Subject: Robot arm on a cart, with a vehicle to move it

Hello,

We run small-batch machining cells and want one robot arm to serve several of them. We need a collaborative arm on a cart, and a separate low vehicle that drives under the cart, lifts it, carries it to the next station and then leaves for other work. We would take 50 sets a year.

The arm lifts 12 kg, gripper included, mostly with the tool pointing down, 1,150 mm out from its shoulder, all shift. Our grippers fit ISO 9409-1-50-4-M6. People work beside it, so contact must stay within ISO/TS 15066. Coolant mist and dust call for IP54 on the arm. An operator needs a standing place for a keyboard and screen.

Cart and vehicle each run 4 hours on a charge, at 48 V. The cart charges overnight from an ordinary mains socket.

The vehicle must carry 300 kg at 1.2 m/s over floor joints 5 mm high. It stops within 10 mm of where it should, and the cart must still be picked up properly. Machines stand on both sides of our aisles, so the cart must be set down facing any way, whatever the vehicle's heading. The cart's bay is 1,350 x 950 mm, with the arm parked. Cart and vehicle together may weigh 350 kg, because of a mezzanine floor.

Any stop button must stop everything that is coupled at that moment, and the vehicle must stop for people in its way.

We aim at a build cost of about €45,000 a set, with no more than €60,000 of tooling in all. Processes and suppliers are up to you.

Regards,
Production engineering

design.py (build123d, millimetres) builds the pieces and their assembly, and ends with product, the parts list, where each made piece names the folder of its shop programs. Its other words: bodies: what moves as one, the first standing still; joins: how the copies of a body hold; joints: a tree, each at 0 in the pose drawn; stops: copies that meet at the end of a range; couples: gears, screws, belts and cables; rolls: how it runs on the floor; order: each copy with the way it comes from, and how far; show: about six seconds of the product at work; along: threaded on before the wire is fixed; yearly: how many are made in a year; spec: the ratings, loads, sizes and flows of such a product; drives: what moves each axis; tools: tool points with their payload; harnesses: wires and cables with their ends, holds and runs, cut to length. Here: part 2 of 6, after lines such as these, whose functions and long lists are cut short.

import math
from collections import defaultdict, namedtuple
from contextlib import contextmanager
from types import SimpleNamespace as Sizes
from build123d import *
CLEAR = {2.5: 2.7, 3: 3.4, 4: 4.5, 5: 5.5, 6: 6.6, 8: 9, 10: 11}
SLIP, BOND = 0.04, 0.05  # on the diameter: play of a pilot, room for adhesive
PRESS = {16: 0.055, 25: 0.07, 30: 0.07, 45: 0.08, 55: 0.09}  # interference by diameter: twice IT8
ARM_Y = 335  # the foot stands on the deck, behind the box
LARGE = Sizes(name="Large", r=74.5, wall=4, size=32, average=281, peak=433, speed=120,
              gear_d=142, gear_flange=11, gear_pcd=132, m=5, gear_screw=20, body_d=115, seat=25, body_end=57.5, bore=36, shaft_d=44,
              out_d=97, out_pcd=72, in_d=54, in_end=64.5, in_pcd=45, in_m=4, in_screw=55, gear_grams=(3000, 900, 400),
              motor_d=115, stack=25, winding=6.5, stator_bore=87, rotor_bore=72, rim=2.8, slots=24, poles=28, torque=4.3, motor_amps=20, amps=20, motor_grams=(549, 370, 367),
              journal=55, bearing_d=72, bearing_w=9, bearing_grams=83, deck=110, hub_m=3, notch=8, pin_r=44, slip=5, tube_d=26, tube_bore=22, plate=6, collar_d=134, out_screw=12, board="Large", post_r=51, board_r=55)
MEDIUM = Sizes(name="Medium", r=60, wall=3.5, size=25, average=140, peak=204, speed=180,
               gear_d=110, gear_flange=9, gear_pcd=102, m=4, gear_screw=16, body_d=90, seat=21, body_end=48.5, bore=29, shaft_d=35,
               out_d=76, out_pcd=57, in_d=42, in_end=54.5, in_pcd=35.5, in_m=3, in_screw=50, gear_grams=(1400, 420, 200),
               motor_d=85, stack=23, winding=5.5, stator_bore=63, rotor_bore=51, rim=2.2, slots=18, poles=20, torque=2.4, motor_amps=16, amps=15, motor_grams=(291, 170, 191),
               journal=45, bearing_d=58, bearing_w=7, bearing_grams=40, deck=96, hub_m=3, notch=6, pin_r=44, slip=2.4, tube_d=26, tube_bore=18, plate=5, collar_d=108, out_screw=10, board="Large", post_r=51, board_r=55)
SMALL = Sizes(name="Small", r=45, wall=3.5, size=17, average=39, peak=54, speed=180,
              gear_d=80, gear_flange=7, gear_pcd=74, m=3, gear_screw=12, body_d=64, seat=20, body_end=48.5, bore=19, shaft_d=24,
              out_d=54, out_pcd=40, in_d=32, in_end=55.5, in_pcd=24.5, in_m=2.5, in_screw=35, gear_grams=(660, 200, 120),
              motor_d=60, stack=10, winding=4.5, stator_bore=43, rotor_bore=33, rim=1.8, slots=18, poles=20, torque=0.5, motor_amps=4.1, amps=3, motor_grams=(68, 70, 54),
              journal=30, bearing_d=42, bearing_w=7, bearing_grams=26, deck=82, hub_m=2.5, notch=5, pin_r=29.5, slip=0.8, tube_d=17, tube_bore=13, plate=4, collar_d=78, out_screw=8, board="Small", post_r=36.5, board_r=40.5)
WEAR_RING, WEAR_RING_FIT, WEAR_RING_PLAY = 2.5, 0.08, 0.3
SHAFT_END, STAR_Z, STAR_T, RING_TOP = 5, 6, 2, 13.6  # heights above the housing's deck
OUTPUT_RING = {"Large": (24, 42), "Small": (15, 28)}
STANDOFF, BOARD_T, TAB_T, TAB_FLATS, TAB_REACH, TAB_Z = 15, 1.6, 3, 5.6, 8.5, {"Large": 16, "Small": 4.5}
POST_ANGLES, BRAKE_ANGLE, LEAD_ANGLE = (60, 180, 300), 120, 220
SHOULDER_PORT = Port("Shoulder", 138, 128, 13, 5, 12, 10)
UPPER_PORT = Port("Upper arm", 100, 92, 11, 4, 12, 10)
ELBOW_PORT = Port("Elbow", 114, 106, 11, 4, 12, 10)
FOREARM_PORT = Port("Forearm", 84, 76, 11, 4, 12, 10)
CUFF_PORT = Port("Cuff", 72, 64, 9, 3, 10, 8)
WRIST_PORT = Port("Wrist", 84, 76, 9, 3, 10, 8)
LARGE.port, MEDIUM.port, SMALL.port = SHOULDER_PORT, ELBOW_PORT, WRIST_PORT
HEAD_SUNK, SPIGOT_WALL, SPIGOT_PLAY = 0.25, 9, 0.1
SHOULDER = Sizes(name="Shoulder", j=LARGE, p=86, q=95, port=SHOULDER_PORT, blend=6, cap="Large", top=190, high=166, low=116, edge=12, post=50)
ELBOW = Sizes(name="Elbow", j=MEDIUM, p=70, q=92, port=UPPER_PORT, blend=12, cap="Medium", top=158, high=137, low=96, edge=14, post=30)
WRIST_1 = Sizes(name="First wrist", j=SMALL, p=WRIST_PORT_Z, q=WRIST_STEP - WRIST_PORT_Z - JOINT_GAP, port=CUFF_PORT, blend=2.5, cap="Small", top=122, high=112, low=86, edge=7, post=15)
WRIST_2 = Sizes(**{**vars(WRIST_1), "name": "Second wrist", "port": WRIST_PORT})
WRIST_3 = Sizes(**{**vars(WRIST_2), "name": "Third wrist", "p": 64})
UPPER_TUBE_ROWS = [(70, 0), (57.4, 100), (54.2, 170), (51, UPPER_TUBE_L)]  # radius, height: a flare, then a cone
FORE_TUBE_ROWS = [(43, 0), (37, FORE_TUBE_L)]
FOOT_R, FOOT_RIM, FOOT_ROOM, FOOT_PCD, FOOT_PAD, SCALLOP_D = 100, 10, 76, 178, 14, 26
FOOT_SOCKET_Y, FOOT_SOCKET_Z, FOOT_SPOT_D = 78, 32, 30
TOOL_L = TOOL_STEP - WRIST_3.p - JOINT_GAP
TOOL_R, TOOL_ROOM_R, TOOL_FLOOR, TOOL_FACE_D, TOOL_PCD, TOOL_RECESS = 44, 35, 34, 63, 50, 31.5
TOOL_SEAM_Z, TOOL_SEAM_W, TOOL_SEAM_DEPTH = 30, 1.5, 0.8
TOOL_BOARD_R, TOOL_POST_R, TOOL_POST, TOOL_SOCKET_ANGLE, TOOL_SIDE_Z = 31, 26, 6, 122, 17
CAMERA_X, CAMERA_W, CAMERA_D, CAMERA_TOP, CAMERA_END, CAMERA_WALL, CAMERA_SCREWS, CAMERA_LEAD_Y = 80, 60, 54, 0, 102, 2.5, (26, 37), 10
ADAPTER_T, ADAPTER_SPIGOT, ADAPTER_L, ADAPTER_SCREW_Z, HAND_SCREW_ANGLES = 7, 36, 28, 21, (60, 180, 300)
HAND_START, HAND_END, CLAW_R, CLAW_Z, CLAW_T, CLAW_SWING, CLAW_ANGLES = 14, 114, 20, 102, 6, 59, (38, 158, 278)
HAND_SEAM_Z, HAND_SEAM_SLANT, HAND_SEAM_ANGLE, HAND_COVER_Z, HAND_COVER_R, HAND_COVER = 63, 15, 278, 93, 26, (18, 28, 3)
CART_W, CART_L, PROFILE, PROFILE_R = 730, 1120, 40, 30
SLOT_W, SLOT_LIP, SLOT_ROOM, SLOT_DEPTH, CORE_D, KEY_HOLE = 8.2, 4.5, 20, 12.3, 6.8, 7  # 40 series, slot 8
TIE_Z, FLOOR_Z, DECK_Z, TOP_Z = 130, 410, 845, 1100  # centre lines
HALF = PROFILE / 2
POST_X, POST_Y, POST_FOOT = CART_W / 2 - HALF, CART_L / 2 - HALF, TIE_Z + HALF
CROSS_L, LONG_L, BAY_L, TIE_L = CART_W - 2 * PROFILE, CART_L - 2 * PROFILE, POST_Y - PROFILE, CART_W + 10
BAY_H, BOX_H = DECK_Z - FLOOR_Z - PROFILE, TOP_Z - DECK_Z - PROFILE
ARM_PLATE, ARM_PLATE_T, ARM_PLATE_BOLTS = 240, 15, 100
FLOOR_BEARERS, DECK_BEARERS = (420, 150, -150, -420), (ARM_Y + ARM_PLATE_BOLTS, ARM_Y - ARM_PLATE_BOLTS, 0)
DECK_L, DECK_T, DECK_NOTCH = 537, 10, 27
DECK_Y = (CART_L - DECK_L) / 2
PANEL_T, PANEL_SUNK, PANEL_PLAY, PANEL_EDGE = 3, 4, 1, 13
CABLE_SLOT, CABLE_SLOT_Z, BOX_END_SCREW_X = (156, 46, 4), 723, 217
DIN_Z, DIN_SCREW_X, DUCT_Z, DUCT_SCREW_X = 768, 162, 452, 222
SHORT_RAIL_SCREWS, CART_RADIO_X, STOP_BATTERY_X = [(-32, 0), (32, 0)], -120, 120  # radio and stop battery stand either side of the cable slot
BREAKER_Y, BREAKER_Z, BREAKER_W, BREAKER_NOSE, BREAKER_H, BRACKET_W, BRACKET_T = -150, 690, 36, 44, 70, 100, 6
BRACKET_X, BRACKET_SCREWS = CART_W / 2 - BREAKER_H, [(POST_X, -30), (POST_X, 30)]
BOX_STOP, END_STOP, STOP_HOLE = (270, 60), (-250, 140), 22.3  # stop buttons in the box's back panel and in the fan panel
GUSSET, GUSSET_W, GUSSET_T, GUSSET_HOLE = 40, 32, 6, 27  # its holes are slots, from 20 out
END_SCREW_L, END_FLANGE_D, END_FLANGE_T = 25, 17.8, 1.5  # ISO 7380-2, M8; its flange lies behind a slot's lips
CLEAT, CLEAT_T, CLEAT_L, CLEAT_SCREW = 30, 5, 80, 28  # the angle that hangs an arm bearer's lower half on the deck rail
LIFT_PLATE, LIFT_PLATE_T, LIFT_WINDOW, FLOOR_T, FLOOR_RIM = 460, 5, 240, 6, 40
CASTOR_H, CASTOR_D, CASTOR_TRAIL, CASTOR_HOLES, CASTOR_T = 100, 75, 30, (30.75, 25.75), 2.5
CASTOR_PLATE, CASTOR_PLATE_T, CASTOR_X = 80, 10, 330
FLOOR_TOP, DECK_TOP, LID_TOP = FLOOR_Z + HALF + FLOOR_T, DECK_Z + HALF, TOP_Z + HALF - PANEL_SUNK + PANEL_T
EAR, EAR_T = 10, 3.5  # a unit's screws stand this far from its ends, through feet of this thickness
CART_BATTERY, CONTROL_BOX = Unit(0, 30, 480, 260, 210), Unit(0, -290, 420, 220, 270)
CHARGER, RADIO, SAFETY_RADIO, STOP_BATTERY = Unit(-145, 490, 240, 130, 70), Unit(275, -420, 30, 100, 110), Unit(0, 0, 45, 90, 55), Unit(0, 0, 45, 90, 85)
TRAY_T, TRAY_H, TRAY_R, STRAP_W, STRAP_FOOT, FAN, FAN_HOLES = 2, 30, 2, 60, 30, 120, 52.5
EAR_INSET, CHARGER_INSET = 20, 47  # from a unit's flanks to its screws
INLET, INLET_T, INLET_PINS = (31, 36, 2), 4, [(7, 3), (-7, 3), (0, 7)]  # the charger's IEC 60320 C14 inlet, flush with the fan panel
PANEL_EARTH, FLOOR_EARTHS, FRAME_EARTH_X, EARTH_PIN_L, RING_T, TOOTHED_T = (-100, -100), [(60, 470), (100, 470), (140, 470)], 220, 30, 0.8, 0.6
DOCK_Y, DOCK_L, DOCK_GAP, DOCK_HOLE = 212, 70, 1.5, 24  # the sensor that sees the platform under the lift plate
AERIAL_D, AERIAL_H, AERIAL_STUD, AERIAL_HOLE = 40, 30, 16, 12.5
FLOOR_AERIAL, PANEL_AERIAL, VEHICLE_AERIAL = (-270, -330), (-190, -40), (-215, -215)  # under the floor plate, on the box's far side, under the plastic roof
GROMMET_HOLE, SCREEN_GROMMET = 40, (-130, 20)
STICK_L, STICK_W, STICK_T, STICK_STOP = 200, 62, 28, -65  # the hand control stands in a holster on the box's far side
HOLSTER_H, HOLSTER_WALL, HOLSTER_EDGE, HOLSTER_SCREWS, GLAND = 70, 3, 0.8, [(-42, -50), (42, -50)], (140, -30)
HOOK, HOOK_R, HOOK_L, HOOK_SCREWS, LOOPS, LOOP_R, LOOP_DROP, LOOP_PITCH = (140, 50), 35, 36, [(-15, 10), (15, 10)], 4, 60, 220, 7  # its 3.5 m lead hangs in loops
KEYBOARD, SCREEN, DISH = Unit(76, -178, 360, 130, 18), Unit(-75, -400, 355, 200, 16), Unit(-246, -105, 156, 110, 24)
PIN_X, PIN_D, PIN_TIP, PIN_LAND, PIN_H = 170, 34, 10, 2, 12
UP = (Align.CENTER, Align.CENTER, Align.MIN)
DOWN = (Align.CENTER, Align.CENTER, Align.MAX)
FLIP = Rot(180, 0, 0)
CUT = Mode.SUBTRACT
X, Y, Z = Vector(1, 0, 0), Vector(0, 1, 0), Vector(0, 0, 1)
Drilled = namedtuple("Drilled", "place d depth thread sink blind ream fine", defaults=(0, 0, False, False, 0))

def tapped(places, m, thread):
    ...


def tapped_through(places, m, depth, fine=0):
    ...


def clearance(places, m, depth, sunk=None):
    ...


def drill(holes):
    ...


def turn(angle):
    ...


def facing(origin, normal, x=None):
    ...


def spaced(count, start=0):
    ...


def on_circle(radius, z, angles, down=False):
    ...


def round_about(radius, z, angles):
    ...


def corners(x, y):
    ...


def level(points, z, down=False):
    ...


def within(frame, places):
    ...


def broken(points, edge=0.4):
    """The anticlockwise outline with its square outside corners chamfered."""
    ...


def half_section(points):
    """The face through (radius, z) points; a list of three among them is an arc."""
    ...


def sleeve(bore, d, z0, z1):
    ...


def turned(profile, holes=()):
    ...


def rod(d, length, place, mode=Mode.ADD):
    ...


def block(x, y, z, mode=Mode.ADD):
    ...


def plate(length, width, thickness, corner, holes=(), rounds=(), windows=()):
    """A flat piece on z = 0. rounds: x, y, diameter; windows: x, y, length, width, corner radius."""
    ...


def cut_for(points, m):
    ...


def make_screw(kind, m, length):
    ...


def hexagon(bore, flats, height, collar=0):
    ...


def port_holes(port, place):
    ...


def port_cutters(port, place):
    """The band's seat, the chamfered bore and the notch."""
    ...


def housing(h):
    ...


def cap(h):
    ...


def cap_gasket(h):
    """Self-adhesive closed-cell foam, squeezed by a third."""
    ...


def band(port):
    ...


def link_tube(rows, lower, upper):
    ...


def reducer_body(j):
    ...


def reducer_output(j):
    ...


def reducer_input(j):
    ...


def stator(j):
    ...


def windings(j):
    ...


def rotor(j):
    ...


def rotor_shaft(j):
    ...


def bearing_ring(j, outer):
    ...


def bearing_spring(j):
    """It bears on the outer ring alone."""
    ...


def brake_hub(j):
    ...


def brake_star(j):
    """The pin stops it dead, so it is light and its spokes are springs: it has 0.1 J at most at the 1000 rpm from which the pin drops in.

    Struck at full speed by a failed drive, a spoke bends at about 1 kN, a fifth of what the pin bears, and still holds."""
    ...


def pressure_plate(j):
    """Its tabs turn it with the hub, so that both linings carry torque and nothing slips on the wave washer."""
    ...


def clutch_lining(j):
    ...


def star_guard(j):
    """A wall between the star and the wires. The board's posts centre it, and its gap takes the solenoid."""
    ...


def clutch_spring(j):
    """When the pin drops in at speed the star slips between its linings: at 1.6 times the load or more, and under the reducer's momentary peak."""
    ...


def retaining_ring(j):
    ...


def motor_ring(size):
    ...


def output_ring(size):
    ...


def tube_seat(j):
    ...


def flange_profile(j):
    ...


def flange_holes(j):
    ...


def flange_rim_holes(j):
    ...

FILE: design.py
def cable_tube_profile(j):
    """It lines the spinning shaft and takes the output's angle back to the drive board. To open the joint it is pushed out backward, with its ring."""
    r, end, ring = j.tube_d / 2, j.deck + STANDOFF + 2, j.deck + RING_TOP - 2.5
    seat, fit = (OUTPUT_RING[j.board][0] - BOND) / 2, (tube_seat(j) + PRESS[tube_seat(j)]) / 2
    return broken([(j.tube_bore / 2, -j.plate), (fit, -j.plate), (fit, 0), (r + 0.3, 0), (r + 0.3, 0.8), (r, 1.1), (r, ring), (seat, ring), (seat, end), (j.tube_bore / 2, end)], 0.3)


def wear_ring_profile(j):
    """The next link's face keeps it in its seat."""
    return sleeve(j.collar_d + WEAR_RING_PLAY, j.gear_d + 2 + WEAR_RING_FIT, 0, WEAR_RING)


def make_tie_tab():
    """Its hexagon keys it to a post over the board, and glue sets its height. The bus is tied to its bridge, so that no twist reaches the plugs."""
    with BuildPart() as tab:
        with BuildSketch():
            Circle(4.4)
            with Locations((TAB_REACH / 2, 0)):
                RectangleRounded(TAB_REACH + 3, 8.8, 1.5)
            RegularPolygon(TAB_FLATS / 2, 6, major_radius=False, mode=CUT)
            with Locations((TAB_REACH - 2.5, 0)):
                SlotOverall(5, 2, rotation=90, mode=CUT)
        extrude(amount=TAB_T)
    return tab.part


def board_notches(j):
    """Angle, depth and width: for the arm's wires, the brake's leads and the motor's leads. A slot behind each takes a cable tie."""
    return [(0, 7, 16), (BRAKE_ANGLE - 25, 6, 8), (LEAD_ANGLE, 7, 11)]


def drive_plugs(j):
    """Radius and angle of each header, from J1 on. All but the data headers stand outside the encoder rings."""
    r = j.board_r
    return {"shaft": (r - 10, 143), "port": (r - 9.5, -38 if j is SMALL else -26), "motor": (r - 9.5, 270), "brake": (r - 8, 120), "shaft data": (j.tube_d / 2 + 7.5, 90), "port data": (j.tube_d / 2 + 15.5, 90),
            "thermistor": (r - 6, 243), "branch": (r - 8, 77)}


def drive_board(j):
    with BuildPart() as board:
        with BuildSketch():
            Circle(j.board_r)
            Circle(j.tube_d / 2, mode=CUT)
            with Locations(*on_circle(j.post_r, 0, POST_ANGLES)):
                Circle(1.6, mode=CUT)
            for angle, depth, width in board_notches(j):
                with Locations(*on_circle(j.board_r, 0, [angle])):
                    RectangleRounded(2 * depth, width, 2, mode=CUT)
                with Locations(*on_circle(j.board_r - depth - 3, 0, [angle])):
                    SlotOverall(5, 2, rotation=90, mode=CUT)
        extrude(amount=BOARD_T)
    return board.part


# ================================================================ Arm: tool end (z runs from the last joint to the tool, x to the camera)
TOOL_PROFILE = broken([(WRIST_PORT.bore / 2, 0), (WRIST_PORT.seat / 2, 0), (WRIST_PORT.seat / 2, WRIST_PORT.land), (TOOL_R, WRIST_PORT.land), (TOOL_R, TOOL_L - 7),
                       (TOOL_R - 3, TOOL_L - 4), (TOOL_FACE_D / 2, TOOL_L - 4), (TOOL_FACE_D / 2, TOOL_L), (TOOL_RECESS / 2, TOOL_L), (TOOL_RECESS / 2, TOOL_L - 6),
                       (0, TOOL_L - 6), (0, TOOL_FLOOR), (TOOL_ROOM_R, TOOL_FLOOR), (TOOL_ROOM_R, WRIST_PORT.land), (WRIST_PORT.bore / 2, WRIST_PORT.land)])
TOOL_SOCKET = round_about(TOOL_R, TOOL_SIDE_Z, [TOOL_SOCKET_ANGLE])[0]
TOOL_POSTS = on_circle(TOOL_POST_R, TOOL_FLOOR, (80, 180, 280), down=True)
TOOL_HOLES = (port_holes(WRIST_PORT, FLIP) + tapped(on_circle(TOOL_PCD / 2, TOOL_L, spaced(4, 45)), 6, 8.5) + tapped(TOOL_POSTS, 3, 7)
              + [Drilled(Pos(TOOL_PCD / 2, 0, TOOL_L), 6, 7, blind=True, ream=True), Drilled(round_about(TOOL_R, TOOL_SIDE_Z, [0])[0], 8, 10)]
              + tapped_through([TOOL_SOCKET], 8, 10, fine=1) + tapped([round_about(TOOL_R, z, [0])[0] for z in CAMERA_SCREWS], 3, 5.5))
ADAPTER_PROFILE = broken([(10, -4), ((TOOL_RECESS - SLIP) / 2, -4), ((TOOL_RECESS - SLIP) / 2, 0), (TOOL_FACE_D / 2, 0), (TOOL_FACE_D / 2, ADAPTER_T),
                          ((ADAPTER_SPIGOT - SLIP) / 2, ADAPTER_T), ((ADAPTER_SPIGOT - SLIP) / 2, ADAPTER_L), (10, ADAPTER_L)])
ADAPTER_HOLES = (clearance(on_circle(TOOL_PCD / 2, ADAPTER_T, spaced(4, 45)), 6, ADAPTER_T) + [Drilled(Pos(TOOL_PCD / 2, 0, ADAPTER_T), 6.1, ADAPTER_T)]
                 + tapped_through(round_about(ADAPTER_SPIGOT / 2, ADAPTER_SCREW_Z, HAND_SCREW_ANGLES), 4, 8.5))
CAMERA_FIXINGS = [(CAMERA_X, side * (CAMERA_W / 2 - 5)) for side in (-1, 1)]


def make_tool_board():
    with BuildPart() as board:
        with BuildSketch():
            Circle(TOOL_BOARD_R)
            with Locations(*[(p.position.X, p.position.Y) for p in TOOL_POSTS]):
                Circle(1.6, mode=CUT)
        extrude(amount=BOARD_T)
    return board.part


def make_tool_socket():
    return turned([(0, -8), (4, -8), (4, 0), (5.5, 0), (5.5, 3), (4, 3), (4, 8), (0, 8)])


def make_hand_plug():
    with BuildPart() as plug:
        revolve(half_section(broken([(4, 3), (5.5, 3), (5.5, 19), (0, 19), (0, 8), (4, 8)])), Axis.Z)
        rod(8, 18, facing((0, 0, 14), (1, 0, 0)))
    return plug.part


def make_camera_housing():
    inner = CAMERA_X - CAMERA_D / 2 + CAMERA_WALL
    with BuildPart() as shell:
        with BuildSketch(Plane.XY.offset(CAMERA_TOP)):
            with Locations((CAMERA_X, 0)):
                RectangleRounded(CAMERA_D, CAMERA_W, 20)
        extrude(amount=CAMERA_END - CAMERA_TOP)
        fillet(shell.edges().group_by(Axis.Z)[0], 12)
        with BuildSketch(Plane.YZ.offset(TOOL_R - 8)):  # the saddle
            with Locations((0, 26)):
                RectangleRounded(36, 30, 5)
        extrude(amount=30)
        rod(2 * TOOL_R, TOOL_L, Location(), CUT)
        for side in (-1, 1):  # a flute down each flank
            with BuildSketch(Plane.XZ.offset(side * CAMERA_W / 2)), Locations((CAMERA_X, 52)):
                SlotOverall(68, 10, rotation=90)
            extrude(amount=1, both=True, mode=CUT)
        with BuildPart(mode=CUT) as room:
            with BuildSketch(Plane.XY.offset(CAMERA_TOP + CAMERA_WALL)):
                with Locations((CAMERA_X, 0)):
                    RectangleRounded(CAMERA_D - 2 * CAMERA_WALL, CAMERA_W - 2 * CAMERA_WALL, 20 - CAMERA_WALL)
            extrude(amount=CAMERA_END)
            fillet(room.edges().group_by(Axis.Z)[0], 12 - CAMERA_WALL)
            for place in level(CAMERA_FIXINGS, CAMERA_END - 12):
                rod(8, 20, place, CUT)
            for z in CAMERA_SCREWS:  # each screw lies in a closed well, which keeps dust and splashes out
                rod(9.5, 2 * CAMERA_D, round_about(TOOL_R, z, [0])[0], CUT)
        rod(8, 30, round_about(TOOL_R - 5, TOOL_SIDE_Z, [0])[0], CUT)
        for z in CAMERA_SCREWS:
            rod(CLEAR[3], inner, round_about(0, z, [0])[0], CUT)
            rod(6.2, 2 * CAMERA_D, round_about(TOOL_R + 7.5, z, [0])[0], CUT)
        drill([Drilled(place, 2.3, 10) for place in level(CAMERA_FIXINGS, CAMERA_END)])
    return shell.part


def make_camera():
    with BuildPart() as camera:
        with BuildSketch(Plane.XY.offset(CAMERA_END)):
            with Locations((CAMERA_X, 0)):
                RectangleRounded(CAMERA_D, CAMERA_W, 20)
        extrude(amount=3)
        rod(40, 8, Pos(CAMERA_X, 0, CAMERA_END - 8))  # ring lamp
        rod(24, 26, Pos(CAMERA_X, 0, CAMERA_END - 26))
        block((CAMERA_X - 14.5, CAMERA_X + 14.5), (-14.5, 14.5), (CAMERA_END - 55, CAMERA_END - 26))
        rod(18, 2, Pos(CAMERA_X, 0, CAMERA_END + 1), CUT)
        drill(clearance(level(CAMERA_FIXINGS, CAMERA_END + 3), 3, 3))
    return camera.part


def make_tapping_screw():
    return turned([(0, -9.5), (1.45, -9.5), (1.45, 0), (2.8, 0), (2.8, 1.4), (1.8, 2.2), (0, 2.2)])


def claw_place(angle):
    return turn(angle) * Pos(CLAW_R, 0, CLAW_Z)


def hand_shell(keep):
    """The light body and the dark nose part on a slant."""
    r = ADAPTER_SPIGOT / 2
    with BuildPart() as shell:
        revolve(half_section([(r, HAND_START), (23, HAND_START), [(23, 30), (24, 48), (27.7, 63)], [(28, 65), (29, 80), (27, HAND_END - 3)], (24, HAND_END), (6, HAND_END),
                              (6, HAND_END - 3), (12.05, HAND_END - 3), (12.05, 70), (0, 70), (0, ADAPTER_L), (r, ADAPTER_L)]), Axis.Z)
        split(bisect_by=Plane(turn(HAND_SEAM_ANGLE) * Pos(0, 0, HAND_SEAM_Z) * Rot(0, -HAND_SEAM_SLANT, 0)), keep=keep)
    return shell.part


def make_hand_body():
    with BuildPart() as hand:
        add(hand_shell(Keep.BOTTOM))
        drill(clearance(round_about(23, ADAPTER_SCREW_Z, HAND_SCREW_ANGLES), 4, 6, HEAD_SUNK))
    return hand.part


def make_hand_nose():
    with BuildPart() as nose:
        add(hand_shell(Keep.TOP))
        for cover in round_about(HAND_COVER_R, HAND_COVER_Z, [angle + 60 for angle in CLAW_ANGLES]):  # a flat cover between each two claws
            with BuildSketch(Plane(cover * turn(90))):
                RectangleRounded(*HAND_COVER)
            extrude(amount=5, mode=CUT)
        for angle in CLAW_ANGLES:
            with Locations(claw_place(angle) * Pos(0, 0, 3)):
                Box(24, CLAW_T + 0.2, 24, mode=CUT)
            rod(4.05, 12.2, claw_place(angle) * facing((0, -6.1, 0), (0, 1, 0)), CUT)
    return nose.part


def make_hand_worm():
    return turned(sleeve(12, 24, 70.05, HAND_END - 3.05))


def make_claw():
    with BuildPart() as claw:
        with BuildSketch(Plane.XZ):
            Circle(7.5)
            Polygon((0, -3), (16, 1), (29, 8), (39, 33), (53, 49), (51, 51), (34, 36), (25, 13), (13, 7), (0, 4), align=None)
        extrude(amount=CLAW_T / 2, both=True)
        rod(4, 12, facing((0, -6, 0), (0, 1, 0)))
    return claw.part


def make_shoulder_housing():
    return housing(SHOULDER)


def make_elbow_housing():
    return housing(ELBOW)


def make_first_wrist_housing():
    return housing(WRIST_1)


def make_second_wrist_housing():
    return housing(WRIST_2)


def make_third_wrist_housing():
    return housing(WRIST_3)


def make_upper_arm_tube():
    return link_tube(UPPER_TUBE_ROWS, SHOULDER_PORT, UPPER_PORT)


def make_forearm_tube():
    return link_tube(FORE_TUBE_ROWS, FOREARM_PORT, CUFF_PORT)


def make_tool_flange():
    with BuildPart() as flange:
        add(turned(TOOL_PROFILE, TOOL_HOLES))
        add(port_cutters(WRIST_PORT, FLIP)[-1], mode=CUT)
        revolve(half_section(sleeve(2 * (TOOL_R - TOOL_SEAM_DEPTH), 2 * TOOL_R + 1, TOOL_SEAM_Z, TOOL_SEAM_Z + TOOL_SEAM_W)), Axis.Z, mode=CUT)
    return flange.part


def make_hand_adapter():
    return turned(ADAPTER_PROFILE, ADAPTER_HOLES)


def make_shoulder_band():
    return band(SHOULDER_PORT)


def make_upper_arm_band():
    return band(UPPER_PORT)


def make_elbow_band():
    return band(ELBOW_PORT)


def make_forearm_band():
    return band(FOREARM_PORT)


def make_cuff_band():
    return band(CUFF_PORT)


def make_wrist_band():
    return band(WRIST_PORT)


def make_large_cap():
    return cap(SHOULDER)


def make_large_cap_gasket():
    return cap_gasket(SHOULDER)


def make_large_reducer_body():
    return reducer_body(LARGE)


def make_large_reducer_output():
    return reducer_output(LARGE)


def make_large_reducer_input():
    return reducer_input(LARGE)


def make_large_stator():
    return stator(LARGE)


def make_large_windings():
    return windings(LARGE)


def make_large_rotor():
    return rotor(LARGE)


def make_large_brake_hub():
    return brake_hub(LARGE)


def make_large_brake_star():
    return brake_star(LARGE)


def make_large_pressure_plate():
    return pressure_plate(LARGE)


def make_large_brake_lining():
    return clutch_lining(LARGE)


def make_large_star_guard():
    return star_guard(LARGE)


def make_large_wave_washer():
    return clutch_spring(LARGE)


def make_large_retaining_ring():
    return retaining_ring(LARGE)


def make_large_rotor_shaft():
    return rotor_shaft(LARGE)


def make_large_bearing_inner():
    return bearing_ring(LARGE, outer=False)


def make_large_bearing_outer():
    return bearing_ring(LARGE, outer=True)


def make_large_preload_washer():
    return bearing_spring(LARGE)


def make_large_output_flange():
    return turned(flange_profile(LARGE), flange_holes(LARGE) + flange_rim_holes(LARGE))


def make_large_cable_tube():
    return turned(cable_tube_profile(LARGE))


def make_large_wear_ring():
    return turned(wear_ring_profile(LARGE))


def make_large_drive_board():
    return drive_board(LARGE)


def make_large_motor_encoder_ring():
    return motor_ring("Large")


def make_large_output_encoder_ring():
    return output_ring("Large")


def make_medium_cap():
    return cap(ELBOW)


def make_medium_cap_gasket():
    return cap_gasket(ELBOW)


def make_medium_reducer_body():
    return reducer_body(MEDIUM)


def make_medium_reducer_output():
    return reducer_output(MEDIUM)


def make_medium_reducer_input():
    return reducer_input(MEDIUM)


def make_medium_stator():
    return stator(MEDIUM)


def make_medium_windings():
    return windings(MEDIUM)


def make_medium_rotor():
    return rotor(MEDIUM)


def make_medium_brake_hub():
    return brake_hub(MEDIUM)


def make_medium_brake_star():
    return brake_star(MEDIUM)


def make_medium_pressure_plate():
    return pressure_plate(MEDIUM)


def make_medium_brake_lining():
    return clutch_lining(MEDIUM)


def make_medium_wave_washer():
    return clutch_spring(MEDIUM)


def make_medium_retaining_ring():
    return retaining_ring(MEDIUM)


def make_medium_rotor_shaft():
    return rotor_shaft(MEDIUM)


def make_medium_bearing_inner():
    return bearing_ring(MEDIUM, outer=False)


def make_medium_bearing_outer():
    return bearing_ring(MEDIUM, outer=True)


def make_medium_preload_washer():
    return bearing_spring(MEDIUM)


def make_medium_output_flange():
    return turned(flange_profile(MEDIUM), flange_holes(MEDIUM) + flange_rim_holes(MEDIUM))


def make_medium_cable_tube():
    return turned(cable_tube_profile(MEDIUM))


def make_medium_wear_ring():
    return turned(wear_ring_profile(MEDIUM))


def make_small_cap():
    return cap(WRIST_1)


def make_small_cap_gasket():
    return cap_gasket(WRIST_1)


def make_small_reducer_body():
    return reducer_body(SMALL)


def make_small_reducer_output():
    return reducer_output(SMALL)


def make_small_reducer_input():
    return reducer_input(SMALL)


def make_small_stator():
    return stator(SMALL)


def make_small_windings():
    return windings(SMALL)


def make_small_rotor():
    return rotor(SMALL)


def make_small_brake_hub():
    return brake_hub(SMALL)


def make_small_brake_star():
    return brake_star(SMALL)


def make_small_pressure_plate():
    return pressure_plate(SMALL)


def make_small_brake_lining():
    return clutch_lining(SMALL)


def make_small_star_guard():
    return star_guard(SMALL)


def make_small_wave_washer():
    return clutch_spring(SMALL)


def make_small_retaining_ring():
    return retaining_ring(SMALL)


def make_small_rotor_shaft():
    return rotor_shaft(SMALL)


def make_small_bearing_inner():
    return bearing_ring(SMALL, outer=False)


def make_small_bearing_outer():
    return bearing_ring(SMALL, outer=True)


def make_small_preload_washer():
    return bearing_spring(SMALL)


def make_small_output_flange():
    return turned(flange_profile(SMALL), flange_holes(SMALL) + flange_rim_holes(SMALL))


def make_small_cable_tube():
    return turned(cable_tube_profile(SMALL))


def make_small_wear_ring():
    return turned(wear_ring_profile(SMALL))


def make_small_drive_board():
    return drive_board(SMALL)


def make_small_motor_encoder_ring():
    return motor_ring("Small")


def make_small_output_encoder_ring():
    return output_ring("Small")


# ================================================================ Cart
def spun(points, quarters, shift=0):
    for _ in range(quarters):
        points = [(-y, x) for x, y in points]
    return [(x + shift, y) for x, y in points]


def quarter_arc(radius):
    c = HALF - PROFILE_R
    return [(c + radius * math.cos(math.radians(a)), c + radius * math.sin(math.radians(a))) for a in range(0, 91, 3)]


def section(kind):
    """Outline, voids and screw cores of a frame extrusion."""
    flank = [(HALF, SLOT_W / 2), (HALF - SLOT_LIP, SLOT_W / 2), (HALF - SLOT_LIP, SLOT_ROOM / 2), (HALF - 7, SLOT_ROOM / 2), (HALF - SLOT_DEPTH, 4.7)]
    slot, corner = [(x, -y) for x, y in flank] + flank[::-1], [(HALF, HALF - 1.5), (HALF - 0.4, HALF - 0.4), (HALF - 1.5, HALF)]
    void = [(15 + x, 15 + y) for x, y in corners(2.7, 2.7)]
    if kind == "square":
        return [p for k in range(4) for p in spun(slot + corner, k)], [spun(void, k) for k in range(4)], [0]
    if kind == "round":
        outline = quarter_arc(PROFILE_R) + spun(corner, 1) + spun(slot + corner, 2) + spun(slot + corner, 3)
        return outline, [quarter_arc(PROFILE_R - 3)[2:-2] + [(-4, 7), (3, 7), (7, 3), (7, -4)], *[spun(void, k) for k in (1, 2, 3)]], [0]
    half = spun(slot + corner, 3, HALF) + spun(slot + corner, 0, HALF) + spun(slot, 1, HALF)
    middle = [(7.5, -17.5), (7.5, -11), (13, -5), (13, 5), (7.5, 11), (7.5, 17.5)]
    return half + spun(half, 2), [middle + spun(middle, 2), *[spun(void, k, HALF if k in (0, 3) else -HALF) for k in range(4)]], [-HALF, HALF]


def key_holes(along_x=(), along_y=(), x=0):
    """Cross holes through which the hidden end screws are tightened."""
    places = [facing((HALF, 0, z), (1, 0, 0)) for z in along_x] + [facing((x, HALF, z), (0, 1, 0)) for z in along_y]
    return [Drilled(place, KEY_HOLE, PROFILE) for place in places]


Member = namedtuple("Member", "kind length ends holes", defaults=([],))  # ends: those that are tapped M8, 0 and 1
RAIL_LEVELS = (FLOOR_Z - POST_FOOT, DECK_Z - POST_FOOT)
MEMBERS = {
    "Tall post": Member("round", TOP_Z - HALF - POST_FOOT, (0, 1)),
    "Box post": Member("round", BOX_H, (0, 1)),
    "Top side rail": Member("round", BAY_L, (0, 1)),
    "Top cross rail": Member("round", CROSS_L, (0, 1)),
    "Short post": Member("square", DECK_TOP - POST_FOOT, (0,), key_holes(RAIL_LEVELS, RAIL_LEVELS)),
    "Floor rail": Member("square", LONG_L, (1,), key_holes([LONG_L / 2 + y for y in FLOOR_BEARERS], [LONG_L / 2])),
    "Deck rail": Member("square", LONG_L, (1,), key_holes([LONG_L / 2 + y for y in DECK_BEARERS], [LONG_L / 2])),
    "Cross rail": Member("square", CROSS_L, (0, 1)),
    "Arm bearer": Member("wide", CROSS_L, (0, 1)),
    "Divider": Member("square", BAY_H, (0,)),
    "Tie": Member("wide", TIE_L, (), key_holes([], [TIE_L / 2 - POST_X, TIE_L / 2 + POST_X], HALF)),
}


def member_ends(member, core=-1):
    return [Pos(section(member.kind)[2][core], 0) * (Pos(0, 0, member.length) if end else FLIP) for end in member.ends]


def member_holes(member):
    cores = range(len(section(member.kind)[2]))
    return tapped_through([place for core in cores for place in member_ends(member, core)], 8, END_SCREW_L - 3) + member.holes


def extrusion(member):
    outline, voids, cores = section(member.kind)
    with BuildPart() as bar:
        with BuildSketch():
            for k, points in enumerate([outline, *voids]):
                curved = len(quarter_arc(1)) - 4 * k if member.kind == "round" and k < 2 else 1
                with BuildLine():
                    if curved > 1:
                        ThreePointArc(points[0], points[curved // 2], points[curved - 1])
                    Polyline(*points[curved - 1:], points[0])
                make_face(mode=CUT if k else Mode.ADD)
            with Locations(*[(x, 0) for x in cores]):
                Circle(CORE_D / 2, mode=CUT)
        extrude(amount=member.length, dir=(0, 0, 1))
        drill(member_holes(member))
    return bar.part


def hammer_head(neck):
    """Drops into a slot and turns a quarter; its shoulders lie on z = 0 and the slot runs along x."""
    with BuildPart() as head:
        revolve(half_section([(0, -5), (7, -5), (9.5, -2.5), (9.5, 0), (3.85, 0), (3.85, neck), (0, neck)]), Axis.Z)
        Box(7.8, 20, 20, mode=Mode.INTERSECT)
    return head.part


def make_slot_nut():
    with BuildPart() as nut:
        add(hammer_head(2.2))
        Hole(3)
    return nut.part


BLOCK_THREAD = tapped_through([facing((0, HALF - PANEL_SUNK, PANEL_EDGE), (0, 1, 0))], 5, 12)
GUSSET_THREADS = tapped_through([facing((PANEL_EDGE, side * GUSSET_W / 2, PANEL_EDGE), (0, side, 0)) for side in (-1, 1)], 5, 8)
GUSSET_FEET = [facing((GUSSET_HOLE, 0, 0), (0, 0, 1), (1, 0, 0)), facing((0, 0, GUSSET_HOLE), (1, 0, 0), (0, 0, 1))]
CORNER_SEATS = [Pos(0, 0, 6), facing((6 - HALF, 0, HALF), (1, 0, 0)), facing((0, 6 - HALF, HALF), (0, 1, 0))]
CORNER_PEG = Pos(6 - HALF, 6 - HALF, PROFILE - 12)
CLEAT_SECTION = [(0, 0), (CLEAT, 0), (CLEAT, CLEAT_T), (CLEAT_T, CLEAT_T), (CLEAT_T, CLEAT), (0, CLEAT)]
CLEAT_HOLES = (clearance([facing((HALF, CLEAT_T, CLEAT_L / 2 + side * CLEAT_SCREW), Y, Z) for side in (-1, 1)], 6, CLEAT_T)
               + clearance([facing((CLEAT_T, HALF, CLEAT_L / 2), X)], 8, CLEAT_T))


def make_flange_screw():
    with BuildPart() as screw:
        add(make_screw("Button", 8, END_SCREW_L))
        Cylinder(END_FLANGE_D / 2, END_FLANGE_T, align=UP)
    return screw.part


def make_bearer_cleat():
    with BuildPart() as cleat:
        with BuildSketch():
            Polygon(*CLEAT_SECTION, align=None)
        extrude(amount=CLEAT_L)
        drill(CLEAT_HOLES)
    return cleat.part


def make_panel_block():
    with BuildPart() as clip:
        block((-9, 9), (-6, HALF - PANEL_SUNK), (0, 22))
        add(Pos(0, 0, -SLOT_LIP) * hammer_head(SLOT_LIP))
        drill(BLOCK_THREAD)
    return clip.part


def make_gusset():
    with BuildPart() as gusset:
        with BuildSketch(Plane.XZ):
            Polygon((0, 0), (GUSSET, 0), (GUSSET, GUSSET_T), (GUSSET_T, GUSSET), (0, GUSSET), align=None)
        extrude(amount=GUSSET_W / 2, both=True)
        block((GUSSET_T, GUSSET), (-8, 8), (GUSSET_T, GUSSET), CUT)
        with BuildSketch(*map(Plane, GUSSET_FEET)):
            SlotCenterPoint(((HALF - GUSSET_HOLE) / 2, 0), (0, 0), CLEAR[6])
        extrude(amount=GUSSET_T, mode=CUT)
        drill(GUSSET_THREADS)
    return gusset.part


def corner_ball(less):
    with BuildPart() as ball:
        block((-HALF, HALF - less), (-HALF, HALF - less), (0, PROFILE - less))
        tip = Vector(HALF - less, HALF - less, PROFILE - less)
        fillet([e for e in ball.edges() if e.distance_to(tip) < 0.01], PROFILE_R - less)
    return ball.part


def make_corner_connector():
    with BuildPart() as connector:
        add(corner_ball(2))
        block((6 - HALF, HALF), (6 - HALF, HALF), (6, PROFILE), CUT)
        rod(9, 10, CORNER_PEG)
        rod(5, 10, CORNER_PEG * Pos(0, 0, 1), CUT)
        drill(clearance(CORNER_SEATS, 8, 6))
    return connector.part


def make_corner_cap():
    with BuildPart() as shell:
        add(corner_ball(0))
        add(corner_ball(2), mode=CUT)
        rod(5, 9, CORNER_PEG * Pos(0, 0, 2))
    return shell.part

def make_tie_cap():
    with BuildPart() as plug:
        add(plate(2 * PROFILE, PROFILE, 3, 2))
        for place in level([(-HALF, 0), (HALF, 0)], 0, down=True):
            rod(CORE_D, 10, place)
    return plug.part


# Flat pieces: the words of plate()
Flat = namedtuple("Flat", "length width thickness corner holes rounds windows", defaults=((), (), ()))


def panel_screws(length, height, top_x=None):
    points = corners(length / 2 - PANEL_EDGE, height / 2 - PANEL_EDGE)
    return points[:2] + [(math.copysign(top_x or x, x), y) for x, y in points[2:]]


def panel(length, height, rounds=(), windows=(), top_x=None):
    return Flat(length - 2 * PANEL_PLAY, height - 2 * PANEL_PLAY, PANEL_T, 2, (), cut_for(panel_screws(length, height, top_x), 5) + list(rounds), windows)


BAY_Z, BOX_Z = (FLOOR_Z + DECK_Z) / 2, (DECK_Z + TOP_Z) / 2
DIN_SCREWS = [(side * DIN_SCREW_X, DIN_Z - BAY_Z) for side in (-1, 1)]
DUCT_SCREWS = [(side * DUCT_SCREW_X, DUCT_Z - BAY_Z) for side in (-1, 1)]
GROMMET = (0, DECK_TOP + ARM_PLATE_T + FOOT_SOCKET_Z - BOX_Z)
DECK_SCREWS = corners(POST_X, 190)
FLOOR_SCREWS = [(0, y) for y in FLOOR_BEARERS[::3]] + corners(290, FLOOR_BEARERS[1])
LIFT_SCREWS = corners(200, FLOOR_BEARERS[1])
ARM_PLATE_SCREWS = [(x, side * ARM_PLATE_BOLTS) for side in (-1, 1) for x in (-105, -65, 65, 105)]
CASTOR_PLATE_SCREWS = [(0, -HALF), (0, HALF)]
STRAP_SCREWS = corners(18, CART_BATTERY.width / 2 + TRAY_T + STRAP_FOOT / 2 + 2)
INLET_WINDOW = (-CHARGER.x, FLOOR_TOP + CHARGER.height / 2 - BAY_Z, INLET[0] + 3, INLET[1] + 3, INLET[2])
LID_SIDE_SCREWS = [(side * (CROSS_L / 2 - PANEL_EDGE), 0) for side in (-1, 1)]
PIN_POINTS = [(-PIN_X, 0), (PIN_X, 0)]


def ear_points(unit):
    return corners(unit.length / 2 + EAR, unit.width / 2 - (CHARGER_INSET if unit is CHARGER else EAR_INSET))


def shifted(points, unit):
    return [(unit.x + x, unit.y + y) for x, y in points]


FLATS = {
    "Side panel": panel(BAY_L, BAY_H),
    "Switch panel": panel(BAY_L, BAY_H, windows=[(BREAKER_Y + POST_Y / 2, BREAKER_Z - BAY_Z, BREAKER_W + 3, BREAKER_NOSE + 3, 2)]),
    "Box side panel": panel(BAY_L, BOX_H),
    "Slotted panel": panel(CROSS_L, BAY_H, cut_for(DIN_SCREWS + DUCT_SCREWS, 5), [(0, CABLE_SLOT_Z - BAY_Z, *CABLE_SLOT)]),
    "Fan panel": panel(CROSS_L, BAY_H, cut_for(corners(FAN_HOLES, FAN_HOLES) + [PANEL_EARTH], 4) + [(*END_STOP, STOP_HOLE)],
                       [(0, 12 * k, 84, 6, 2.5) for k in range(-3, 4)] + [INLET_WINDOW]),
    "Holster panel": panel(BAY_L, BOX_H, cut_for(HOLSTER_SCREWS + [(HOOK[0] + x, HOOK[1] + y) for x, y in HOOK_SCREWS], 4)
                           + [(*GLAND, 12.2), (*PANEL_AERIAL, AERIAL_HOLE), (*SCREEN_GROMMET, GROMMET_HOLE)]),
    "Box end panel": panel(CROSS_L, BOX_H, top_x=BOX_END_SCREW_X),
    "Box back panel": panel(CROSS_L, BOX_H, [(*GROMMET, GROMMET_HOLE), (*BOX_STOP, STOP_HOLE)]),
    "Lid": panel(CROSS_L, BAY_L, cut_for(LID_SIDE_SCREWS, 5)),
    "Deck": Flat(CART_W, DECK_L, DECK_T, 3, clearance(level(DECK_SCREWS, DECK_T), 6, DECK_T, 0), (),
                 [(0, ARM_Y - DECK_Y, ARM_PLATE + 2, ARM_PLATE + 2, 6)] + [(side * CART_W / 2, -DECK_L / 2, 2 * PROFILE, 2 * DECK_NOTCH, 3) for side in (-1, 1)]),
    "Arm plate": Flat(ARM_PLATE, ARM_PLATE, ARM_PLATE_T, 6, clearance(level(ARM_PLATE_SCREWS, ARM_PLATE_T), 6, ARM_PLATE_T)
                      + tapped_through(on_circle(FOOT_PCD / 2, ARM_PLATE_T, spaced(4, 45)), 10, ARM_PLATE_T)
                      + [Drilled(p, 6, 10, blind=True, ream=True) for p in on_circle(FOOT_PCD / 2, ARM_PLATE_T, (0, 180))]),
    "Floor plate": Flat(CROSS_L - 4, LONG_L - 4, FLOOR_T, 5, tapped_through(level(
        [p for unit in (CONTROL_BOX, CHARGER, RADIO) for p in shifted(ear_points(unit), unit)] + shifted(STRAP_SCREWS, CART_BATTERY), FLOOR_T), 5, FLOOR_T)
        + clearance(level(FLOOR_EARTHS, FLOOR_T), 4, FLOOR_T) + tapped_through([Pos(0, DOCK_Y, FLOOR_T)], 12, FLOOR_T, fine=1), cut_for(FLOOR_SCREWS, 6) + [(*FLOOR_AERIAL, AERIAL_HOLE)],
        [(unit.x, unit.y, unit.length - 2 * FLOOR_RIM, unit.width - 2 * FLOOR_RIM, 20) for unit in (CART_BATTERY, CONTROL_BOX)]),
    "Lift plate": Flat(LIFT_PLATE, LIFT_PLATE, LIFT_PLATE_T, 20, clearance(level(LIFT_SCREWS, LIFT_PLATE_T), 6, LIFT_PLATE_T, 0),
                       [(0, 0, LIFT_WINDOW), (0, -DOCK_Y, DOCK_HOLE)] + [(*p, PIN_D + 0.5) for p in PIN_POINTS]),
    "Castor plate": Flat(CASTOR_PLATE, CASTOR_PLATE, CASTOR_PLATE_T, 3, clearance(level(CASTOR_PLATE_SCREWS, CASTOR_PLATE_T), 6, CASTOR_PLATE_T, 0)
                         + tapped_through(level(corners(*CASTOR_HOLES), CASTOR_PLATE_T), 8, CASTOR_PLATE_T)),
}


def bent_strip(points, thickness, radius, width, plane):
    """A strip whose middle line runs through the points, with this inside radius at each bend."""
    with BuildPart() as strip:
        with BuildSketch(plane):
            with BuildLine():
                FilletPolyline(*points, radius=radius + thickness / 2)
            trace(line_width=thickness)
        extrude(amount=width / 2, both=True)
    return strip.part


TRAY_X, TRAY_W = CART_BATTERY.length / 2 + 0.3 + TRAY_T / 2, CART_BATTERY.width + 2 * (TRAY_T + STRAP_FOOT)
TRAY_LINE = [(-TRAY_X, TRAY_H), (-TRAY_X, TRAY_T / 2), (TRAY_X, TRAY_T / 2), (TRAY_X, TRAY_H)]
STRAP_HALF = [(TRAY_W / 2, 1.5 * TRAY_T), ((CART_BATTERY.width + TRAY_T) / 2, 1.5 * TRAY_T), ((CART_BATTERY.width + TRAY_T) / 2, CART_BATTERY.height + 1.5 * TRAY_T)]
STRAP_LINE = [(-y, z) for y, z in STRAP_HALF] + STRAP_HALF[::-1]


def battery_sheet(line, width, plane):
    with BuildPart() as sheet:
        add(bent_strip(line, TRAY_T, TRAY_R, width, plane))
        drill(clearance(level(STRAP_SCREWS, 2 * TRAY_T), 6, 2 * TRAY_T))
    return sheet.part


BATTERY_STUDS = level([(-180, -80), (-100, -80)], CART_BATTERY.height)


def make_cart_battery():
    with BuildPart() as battery:
        Box(*CART_BATTERY[2:], align=UP)
        fillet(battery.edges(), 4)
        for place in BATTERY_STUDS:
            rod(20, 6, place)
            rod(6, 20, place)
        add_sockets(CART_BATTERY)
    return battery.part


# Sockets of the bought units, by the plug that they take: diameter, or length and width, and height
SOCKET_SIZE = {"M23": (26, 12), "M17": (19, 10), "M12 8": (12, 9), "M12 12": (12, 9), "SMA": (6.4, 6), "XT60": (16, 8.6, 8), "SB50": (36, 16.5, 15), "USB-C": (9, 3.4, 1), "HDMI": (15, 5.5, 1),
               **{f"Micro-Fit 2x{n}": (3 * n + 1.4, 7.4, 6) for n in (1, 2, 10, 11)}}


def on_case(unit, **wanted):
    """Each socket is given by its plug, its face's normal, and a point that is pushed out to that face."""
    reach = Vector(unit.length / 2, unit.width / 2, unit.height)
    return {name: (kind, facing(Vector(point) + normal * abs(normal.dot(reach)), normal, Y if normal.X else X)) for name, (kind, normal, point) in wanted.items()}


SOCKETS = {
    CONTROL_BOX: on_case(CONTROL_BOX, arm=("M23", Z, (0, 40, 0)), supply=("SB50", X, (0, 70, 120)), dock=("Micro-Fit 2x2", -X, (0, 60, 35)), stop1=("Micro-Fit 2x2", X, (0, 60, 35)),
                         stop2=("Micro-Fit 2x2", Z, (-180, 60, 0)), fan=("Micro-Fit 2x1", X, (0, 20, 35)), radio=("M12 8", X, (0, 0, 220)), hand=("M12 8", Z, (170, 60, 0)),
                         safety=("M12 8", -Y, (150, 0, 40)), screen=("USB-C", -Y, (60, 0, 250)), video=("HDMI", Z, (120, -70, 0)), cord=("Micro-Fit 2x1", -X, (0, 20, 35)),
                         standby=("Micro-Fit 2x1", -Y, (120, 0, 200))),
    CART_BATTERY: on_case(CART_BATTERY, charge=("XT60", Y, (-200, 0, 70))),
    SAFETY_RADIO: on_case(SAFETY_RADIO, link=("M12 12", -Y, (0, 0, 22)), aerial=("SMA", Z, (0, 30, 0))),
    CHARGER: on_case(CHARGER, out=("XT60", Y, (80, 0, 30)), cord=("Micro-Fit 2x1", Y, (108, 0, 30))),
    RADIO: on_case(RADIO, link=("M12 8", Z, (0, 0, 0)), aerial=("SMA", Z, (0, -35, 0))),
    SCREEN: on_case(SCREEN, link=("USB-C", X, (0, -60, 9)), video=("HDMI", X, (0, -35, 10))),
}


def add_sockets(unit):
    for kind, place in SOCKETS.get(unit, {}).values():
        *across, height = SOCKET_SIZE[kind]
        with BuildSketch(Plane(place)) as rim:
            for less, mode in ((0, Mode.ADD), (3, CUT), (5.6, Mode.ADD)):
                if len(across) == 1:
                    Circle((across[0] - less) / 2, mode=mode)
                else:
                    Rectangle(across[0] + 3 - less, across[1] + 3 - less, mode=mode)
        extrude(rim.sketch, height, dir=Plane(place).z_dir)


def cased(unit, vents=0):
    """A bought unit in a case, with a foot at each end."""
    with BuildPart() as case:
        Box(unit.length, unit.width, unit.height, align=UP)
        chamfer(case.edges().group_by(Axis.Z)[-1], 2)
        Box(unit.length + 4 * EAR, unit.width, EAR_T, align=UP)
        drill(clearance(level(ear_points(unit), EAR_T), 5, EAR_T))
        add_sockets(unit)
        if vents:
            with Locations((0, unit.width / 2, unit.height / 2)), GridLocations(14, 1, vents, 1):
                Box(6, 4, unit.height / 2, mode=CUT)
    return case.part


def top_hat_rail(fixings):
    """EN 60715 top hat, 35 x 7.5."""
    with BuildPart() as rail:
        with BuildSketch(Plane.YZ):
            half = [(13.5, 0), (13.5, 6.5), (17.5, 6.5), (17.5, 7.5), (12.5, 7.5), (12.5, 1)]
            Polygon(*half, *[(-y, z) for y, z in half[::-1]], align=None)
        extrude(amount=fixings[-1][0] + 13, both=True)
        drill(clearance(level([(x, 0) for x, _ in fixings], 1), 5, 1))
    return rail.part


def make_din_rail():
    return top_hat_rail(DIN_SCREWS)


def make_short_rail():
    return top_hat_rail(SHORT_RAIL_SCREWS)


def make_breaker():
    across = (-BREAKER_W / 2, BREAKER_W / 2)
    with BuildPart() as breaker:
        block(across, (-41, 41), (2, 50))
        block(across, (-BREAKER_NOSE / 2, BREAKER_NOSE / 2), (50, BREAKER_H))
        block((-15, 15), (2, 10), (BREAKER_H, BREAKER_H + 8))
        block(across, (-17.5, 17.5), (2, 7.5), CUT)
    return breaker.part


BRACKET_TOP = DECK_Z - HALF
BRACKET_LINE = [(BRACKET_X - BRACKET_T / 2, BREAKER_Z - 25), (BRACKET_X - BRACKET_T / 2, BRACKET_TOP - BRACKET_T / 2), (POST_X + 13, BRACKET_TOP - BRACKET_T / 2)]
BRACKET_RAIL = facing((BRACKET_X, 0, BREAKER_Z), X, Y)
BRACKET_THREADS = tapped_through(within(BRACKET_RAIL, level(SHORT_RAIL_SCREWS, 0)), 5, BRACKET_T)


def make_switch_bracket():
    with BuildPart() as bracket:
        add(bent_strip(BRACKET_LINE, BRACKET_T, 1.5 * BRACKET_T, BRACKET_W, Plane.XZ))
        drill(clearance(level(BRACKET_SCREWS, BRACKET_TOP), 6, BRACKET_T) + BRACKET_THREADS)
    return bracket.part


def rail_unit(unit):
    """A bought unit that clips on a top hat rail."""
    with BuildPart() as case:
        Box(*unit[2:], align=UP)
        chamfer(case.edges().group_by(Axis.Z)[-1], 2)
        Box(unit.length, 35, 7.5, align=UP, mode=CUT)
        split(bisect_by=Plane.XY.offset(2))
        add_sockets(unit)
    return case.part


def make_safety_radio():
    return rail_unit(SAFETY_RADIO)


def make_stop_battery():
    return rail_unit(STOP_BATTERY)


def make_terminal_cap():
    """It is 3% under the size of the boss round a battery's stud, and grips it; the lug leaves through its spout."""
    with BuildPart() as boot:
        for less, mode in ((0, Mode.ADD), (2.3, CUT)):
            Cylinder(12 - less, 25 - less, align=UP, mode=mode)
            block((less - 10, 10 - less), (-30, 0), (0, 20 - less), mode)
    return boot.part


def make_wiring_duct():
    with BuildPart() as duct:
        Box(2 * DUCT_SCREW_X + 30, 25, 30, align=UP)
        block((-DUCT_SCREW_X - 15, DUCT_SCREW_X + 15), (-11, 11), (1.5, 30), CUT)
        drill(clearance(level([(x, 0) for x, _ in DUCT_SCREWS], 1.5), 5, 1.5))
    return duct.part


def make_fan():
    with BuildPart() as fan:
        add(plate(FAN, FAN, 25, 6, rounds=[(0, 0, FAN - 6), *cut_for(corners(FAN_HOLES, FAN_HOLES), 4)]))
        Cylinder(21, 25, align=UP)
        with Locations((0, 0, 12)), PolarLocations(39, 7):
            Box(38, 24, 1.5, rotation=(35, 0, 0))
    return fan.part


def make_tie_mount():
    with BuildPart() as mount:
        add(plate(19, 19, 1.5, 2))
        Box(5, 10, 4.5, align=UP)
        block((-3, 3), (-2.5, 2.5), (1.5, 3.2), CUT)
    return mount.part


def make_grommet():
    return turned([(16, -2.2), (24, -2.2), (24, 0), (20, 0), (20, PANEL_T), (24, PANEL_T), (24, PANEL_T + 2.2), (16, PANEL_T + 2.2)])


def make_slot_grommet():
    length, height, corner = CABLE_SLOT
    with BuildPart() as edging:
        for grown, z, thickness, mode in ((3, -1, 1, Mode.ADD), (0, 0, PANEL_T, Mode.ADD), (3, PANEL_T, 1, Mode.ADD), (-1.5, -1, PANEL_T + 2, CUT)):
            with BuildSketch(Plane.XY.offset(z)):
                RectangleRounded(length + 2 * grown, height + 2 * grown, corner + grown)
            extrude(amount=thickness, mode=mode)
    return edging.part


def make_gland():
    with BuildPart() as gland:
        add(hexagon(12, 15, 3.5))
        revolve(half_section([(2.5, -8), (6, -8), (6, 5.5), (8.3, 5.5), (8.3, 17), (6, 22), (2.5, 22)]), Axis.Z)
    return gland.part


def make_aerial():
    with BuildPart() as aerial:
        Cylinder(AERIAL_D / 2, AERIAL_H, align=UP)
        fillet(aerial.edges().sort_by(Axis.Z)[-1], 12)
        Cylinder(6, AERIAL_STUD, align=DOWN)
    return aerial.part


def make_dock_sensor():
    return turned(sleeve(0, 12, 0, DOCK_L))


def make_thin_nut():
    return hexagon(12, 18, 6)


def make_toothed_washer(m):
    return turned(sleeve(m + 0.3, 2.5 * m, 0, TOOTHED_T))


def make_earth_pin():
    return socketed([(0, 0), (1.5, 0), (3, 1.5), (3, EARTH_PIN_L), (0, EARTH_PIN_L)], 3, 3.5)


def make_keyboard():
    with BuildPart() as keyboard:
        add(plate(*KEYBOARD[2:], 6))
        chamfer(keyboard.edges().group_by(Axis.Z)[0], 4)
        with BuildSketch(Plane.XY.offset(KEYBOARD.height)):
            for x, y, columns, rows in ((-32, 9.5, 15, 5), (145, 28.5, 3, 3), (145, -47.5, 3, 1), (145, -28.5, 1, 1), (-136.5, -47.5, 4, 1), (63, -47.5, 5, 1)):
                with Locations((x, y)), GridLocations(19, 19, columns, rows):
                    Rectangle(15, 15)
            with Locations((-41.5, -47.5)):
                Rectangle(110, 15)
        extrude(amount=9)
    return keyboard.part


def dished(unit, corner, rim, depth):
    with BuildPart() as slab:
        add(plate(unit.length, unit.width, unit.height, corner))
        add(Pos(0, 0, unit.height - depth) * plate(unit.length - 2 * rim, unit.width - 2 * rim, depth, 2), mode=CUT)
        add_sockets(unit)
    return slab.part


def make_hand_control():
    with BuildPart() as stick:
        add(plate(STICK_L, STICK_W, STICK_T, 28))
        fillet(stick.edges().group_by(Axis.Z)[-1], 6)
        fillet(stick.edges().group_by(Axis.Z)[0], 3)
        with Locations((-5, 0, STICK_T)), GridLocations(24, 24, 3, 2):
            Cylinder(8, 2)
        rod(22, STICK_T, Pos(STICK_STOP, 0, 3), CUT)
    return stick.part


def make_holster():
    """It lies on its panel with y up; the cable drops through the slot in its front."""
    mouth, depth = HOLSTER_H - STICK_L / 2, STICK_T + 1
    with BuildPart() as holster:
        add(plate(STICK_W + 1 + 2 * HOLSTER_WALL, STICK_L + 2 * HOLSTER_WALL, depth + 2 * HOLSTER_WALL, 28 + HOLSTER_WALL))
        with BuildSketch():
            SlotCenterPoint((0, HOLSTER_SCREWS[1][1]), HOLSTER_SCREWS[1], 16)
        extrude(amount=2 * HOLSTER_WALL)
        add(Pos(0, 0, HOLSTER_WALL) * plate(STICK_W, STICK_L, depth, 28), mode=CUT)
        block((-STICK_W / 2 - 0.5, STICK_W / 2 + 0.5), (20 - STICK_L / 2, mouth), (HOLSTER_WALL, HOLSTER_WALL + depth), CUT)
        block((-STICK_W, STICK_W), (mouth, STICK_L), (0, 2 * depth), CUT)
        block((-4, 4), (-STICK_L, mouth), (10, 2 * depth), CUT)
        with BuildSketch(Plane.YZ):  # lead-in on the back wall
            Polygon((mouth, HOLSTER_EDGE), (mouth, HOLSTER_WALL), (mouth - (HOLSTER_WALL - HOLSTER_EDGE) / math.tan(math.radians(30)), HOLSTER_WALL), align=None)
        extrude(amount=STICK_W / 2 + 0.5, both=True, mode=CUT)
        drill(clearance(level(HOLSTER_SCREWS, 2 * HOLSTER_WALL), 4, 2 * HOLSTER_WALL))
    return holster.part


def make_cable_hook():
    """A saddle with a lip, open underneath."""
    r, wall = HOOK_R, HOLSTER_WALL
    with BuildPart() as hook:
        revolve(half_section([(0, 0), (r, 0), (r, HOOK_L), (r + 14, HOOK_L), (r + 14, HOOK_L + wall), (r - wall, HOOK_L + wall), (r - wall, 2 * wall), (0, 2 * wall)]), Axis.Z, 180)
        drill(clearance(level(HOOK_SCREWS, 2 * wall), 4, 2 * wall))
    return hook.part


def make_stop_button():
    return turned([(0, -24), (11, -24), (11, 0), (15, 0), (15, 8), (10, 8), (10, 16), (20, 16), (20, 24), (14, 29), (0, 30)])


def make_castor_top():
    with BuildPart() as top:
        add(Pos(0, 0, -CASTOR_T) * plate(77, 67, CASTOR_T, 6, rounds=[(*p, 8.2) for p in corners(*CASTOR_HOLES)]))
        revolve(half_section([(0, -15), (9, -15), (9, -12.55), (6, -12.55), (6, -9.95), (25, -9.95), (25, -CASTOR_T), (0, -CASTOR_T)]), Axis.Z)
    return top.part


CASTOR_AXLE = facing((-CASTOR_TRAIL, 0, CASTOR_D / 2 - CASTOR_H), (0, 1, 0))


def castor_fork(pedal):
    x, z = -CASTOR_TRAIL, CASTOR_D / 2 - CASTOR_H
    with BuildPart() as fork:
        with BuildSketch(Plane.XZ):
            Polygon((18, -10), (-30, -10), (x - 11, z), (x - 6, z - 9), (x + 6, z - 9), (18, -22), align=None)
        extrude(amount=18.5, both=True)
        rod(54, 9, Pos(0, 0, -19))
        block((-50, 15), (-16, 16), (-CASTOR_H, -12.5), CUT)
        rod(12.1, 5, Pos(0, 0, -14), CUT)
        rod(8, 36, CASTOR_AXLE * Pos(0, 0, -18))
        if pedal:
            with BuildSketch(Plane.XZ):
                Polygon((-28, -14), (-58, -17), (-82, -34), (-80, -37), (-57, -20), (-28, -17), align=None)
            extrude(amount=17, both=True)
    return fork.part


def make_castor_wheel():
    half = [(4.05, -15.9), (9, -15.9), (9, -6), (27, -6), (28, -12.5), (34, -12.5), (CASTOR_D / 2, -8)]
    return turned(half + [(r, -z) for r, z in half[::-1]])


def make_battery_tray():
    return battery_sheet(TRAY_LINE, TRAY_W, Plane.XZ)


def make_battery_strap():
    return battery_sheet(STRAP_LINE, STRAP_W, Plane.YZ)


def make_control_box():
    return cased(CONTROL_BOX, vents=16)


def make_charger():
    """Its own fused inlet looks through the fan panel, so no mains wire lies in the cart."""
    mouth = Plane(facing((0, -CHARGER.width / 2 - INLET_T, CHARGER.height / 2), -Y, X))
    with BuildPart() as charger:
        add(cased(CHARGER, vents=8))
        with BuildSketch(mouth):
            RectangleRounded(*INLET)
        extrude(amount=-INLET_T)
        with BuildSketch(mouth):
            Polygon((-12.3, -3.3), (12.3, -3.3), (12.3, 8.3), (7.3, 13.3), (-7.3, 13.3), (-12.3, 8.3), align=None)
        extrude(amount=-16.5, mode=CUT)
        with BuildSketch(mouth.offset(-16.5)), Locations(*INLET_PINS):
            Rectangle(2, 4)
        extrude(amount=15)
        with BuildSketch(mouth), Locations((0, -10.2)):  # the fuse drawer
            Rectangle(24, 8)
            Rectangle(23, 7, mode=CUT)
        extrude(amount=-1.5, mode=CUT)
    return charger.part


def make_gland_nut():
    return hexagon(12, 18, 5)


def make_radio():
    return cased(RADIO)


def make_screen():
    with BuildPart() as screen:
        add(dished(SCREEN, 5, 7, 0.5))
        with BuildSketch(Plane.XY.offset(4)):  # the seam above its folded cover
            Rectangle(SCREEN.length, SCREEN.width)
            RectangleRounded(SCREEN.length - 6, SCREEN.width - 6, 3, mode=CUT)
        extrude(amount=1.5, mode=CUT)
    return screen.part


def make_dish():
    return dished(DISH, 5, 4, DISH.height - 3)
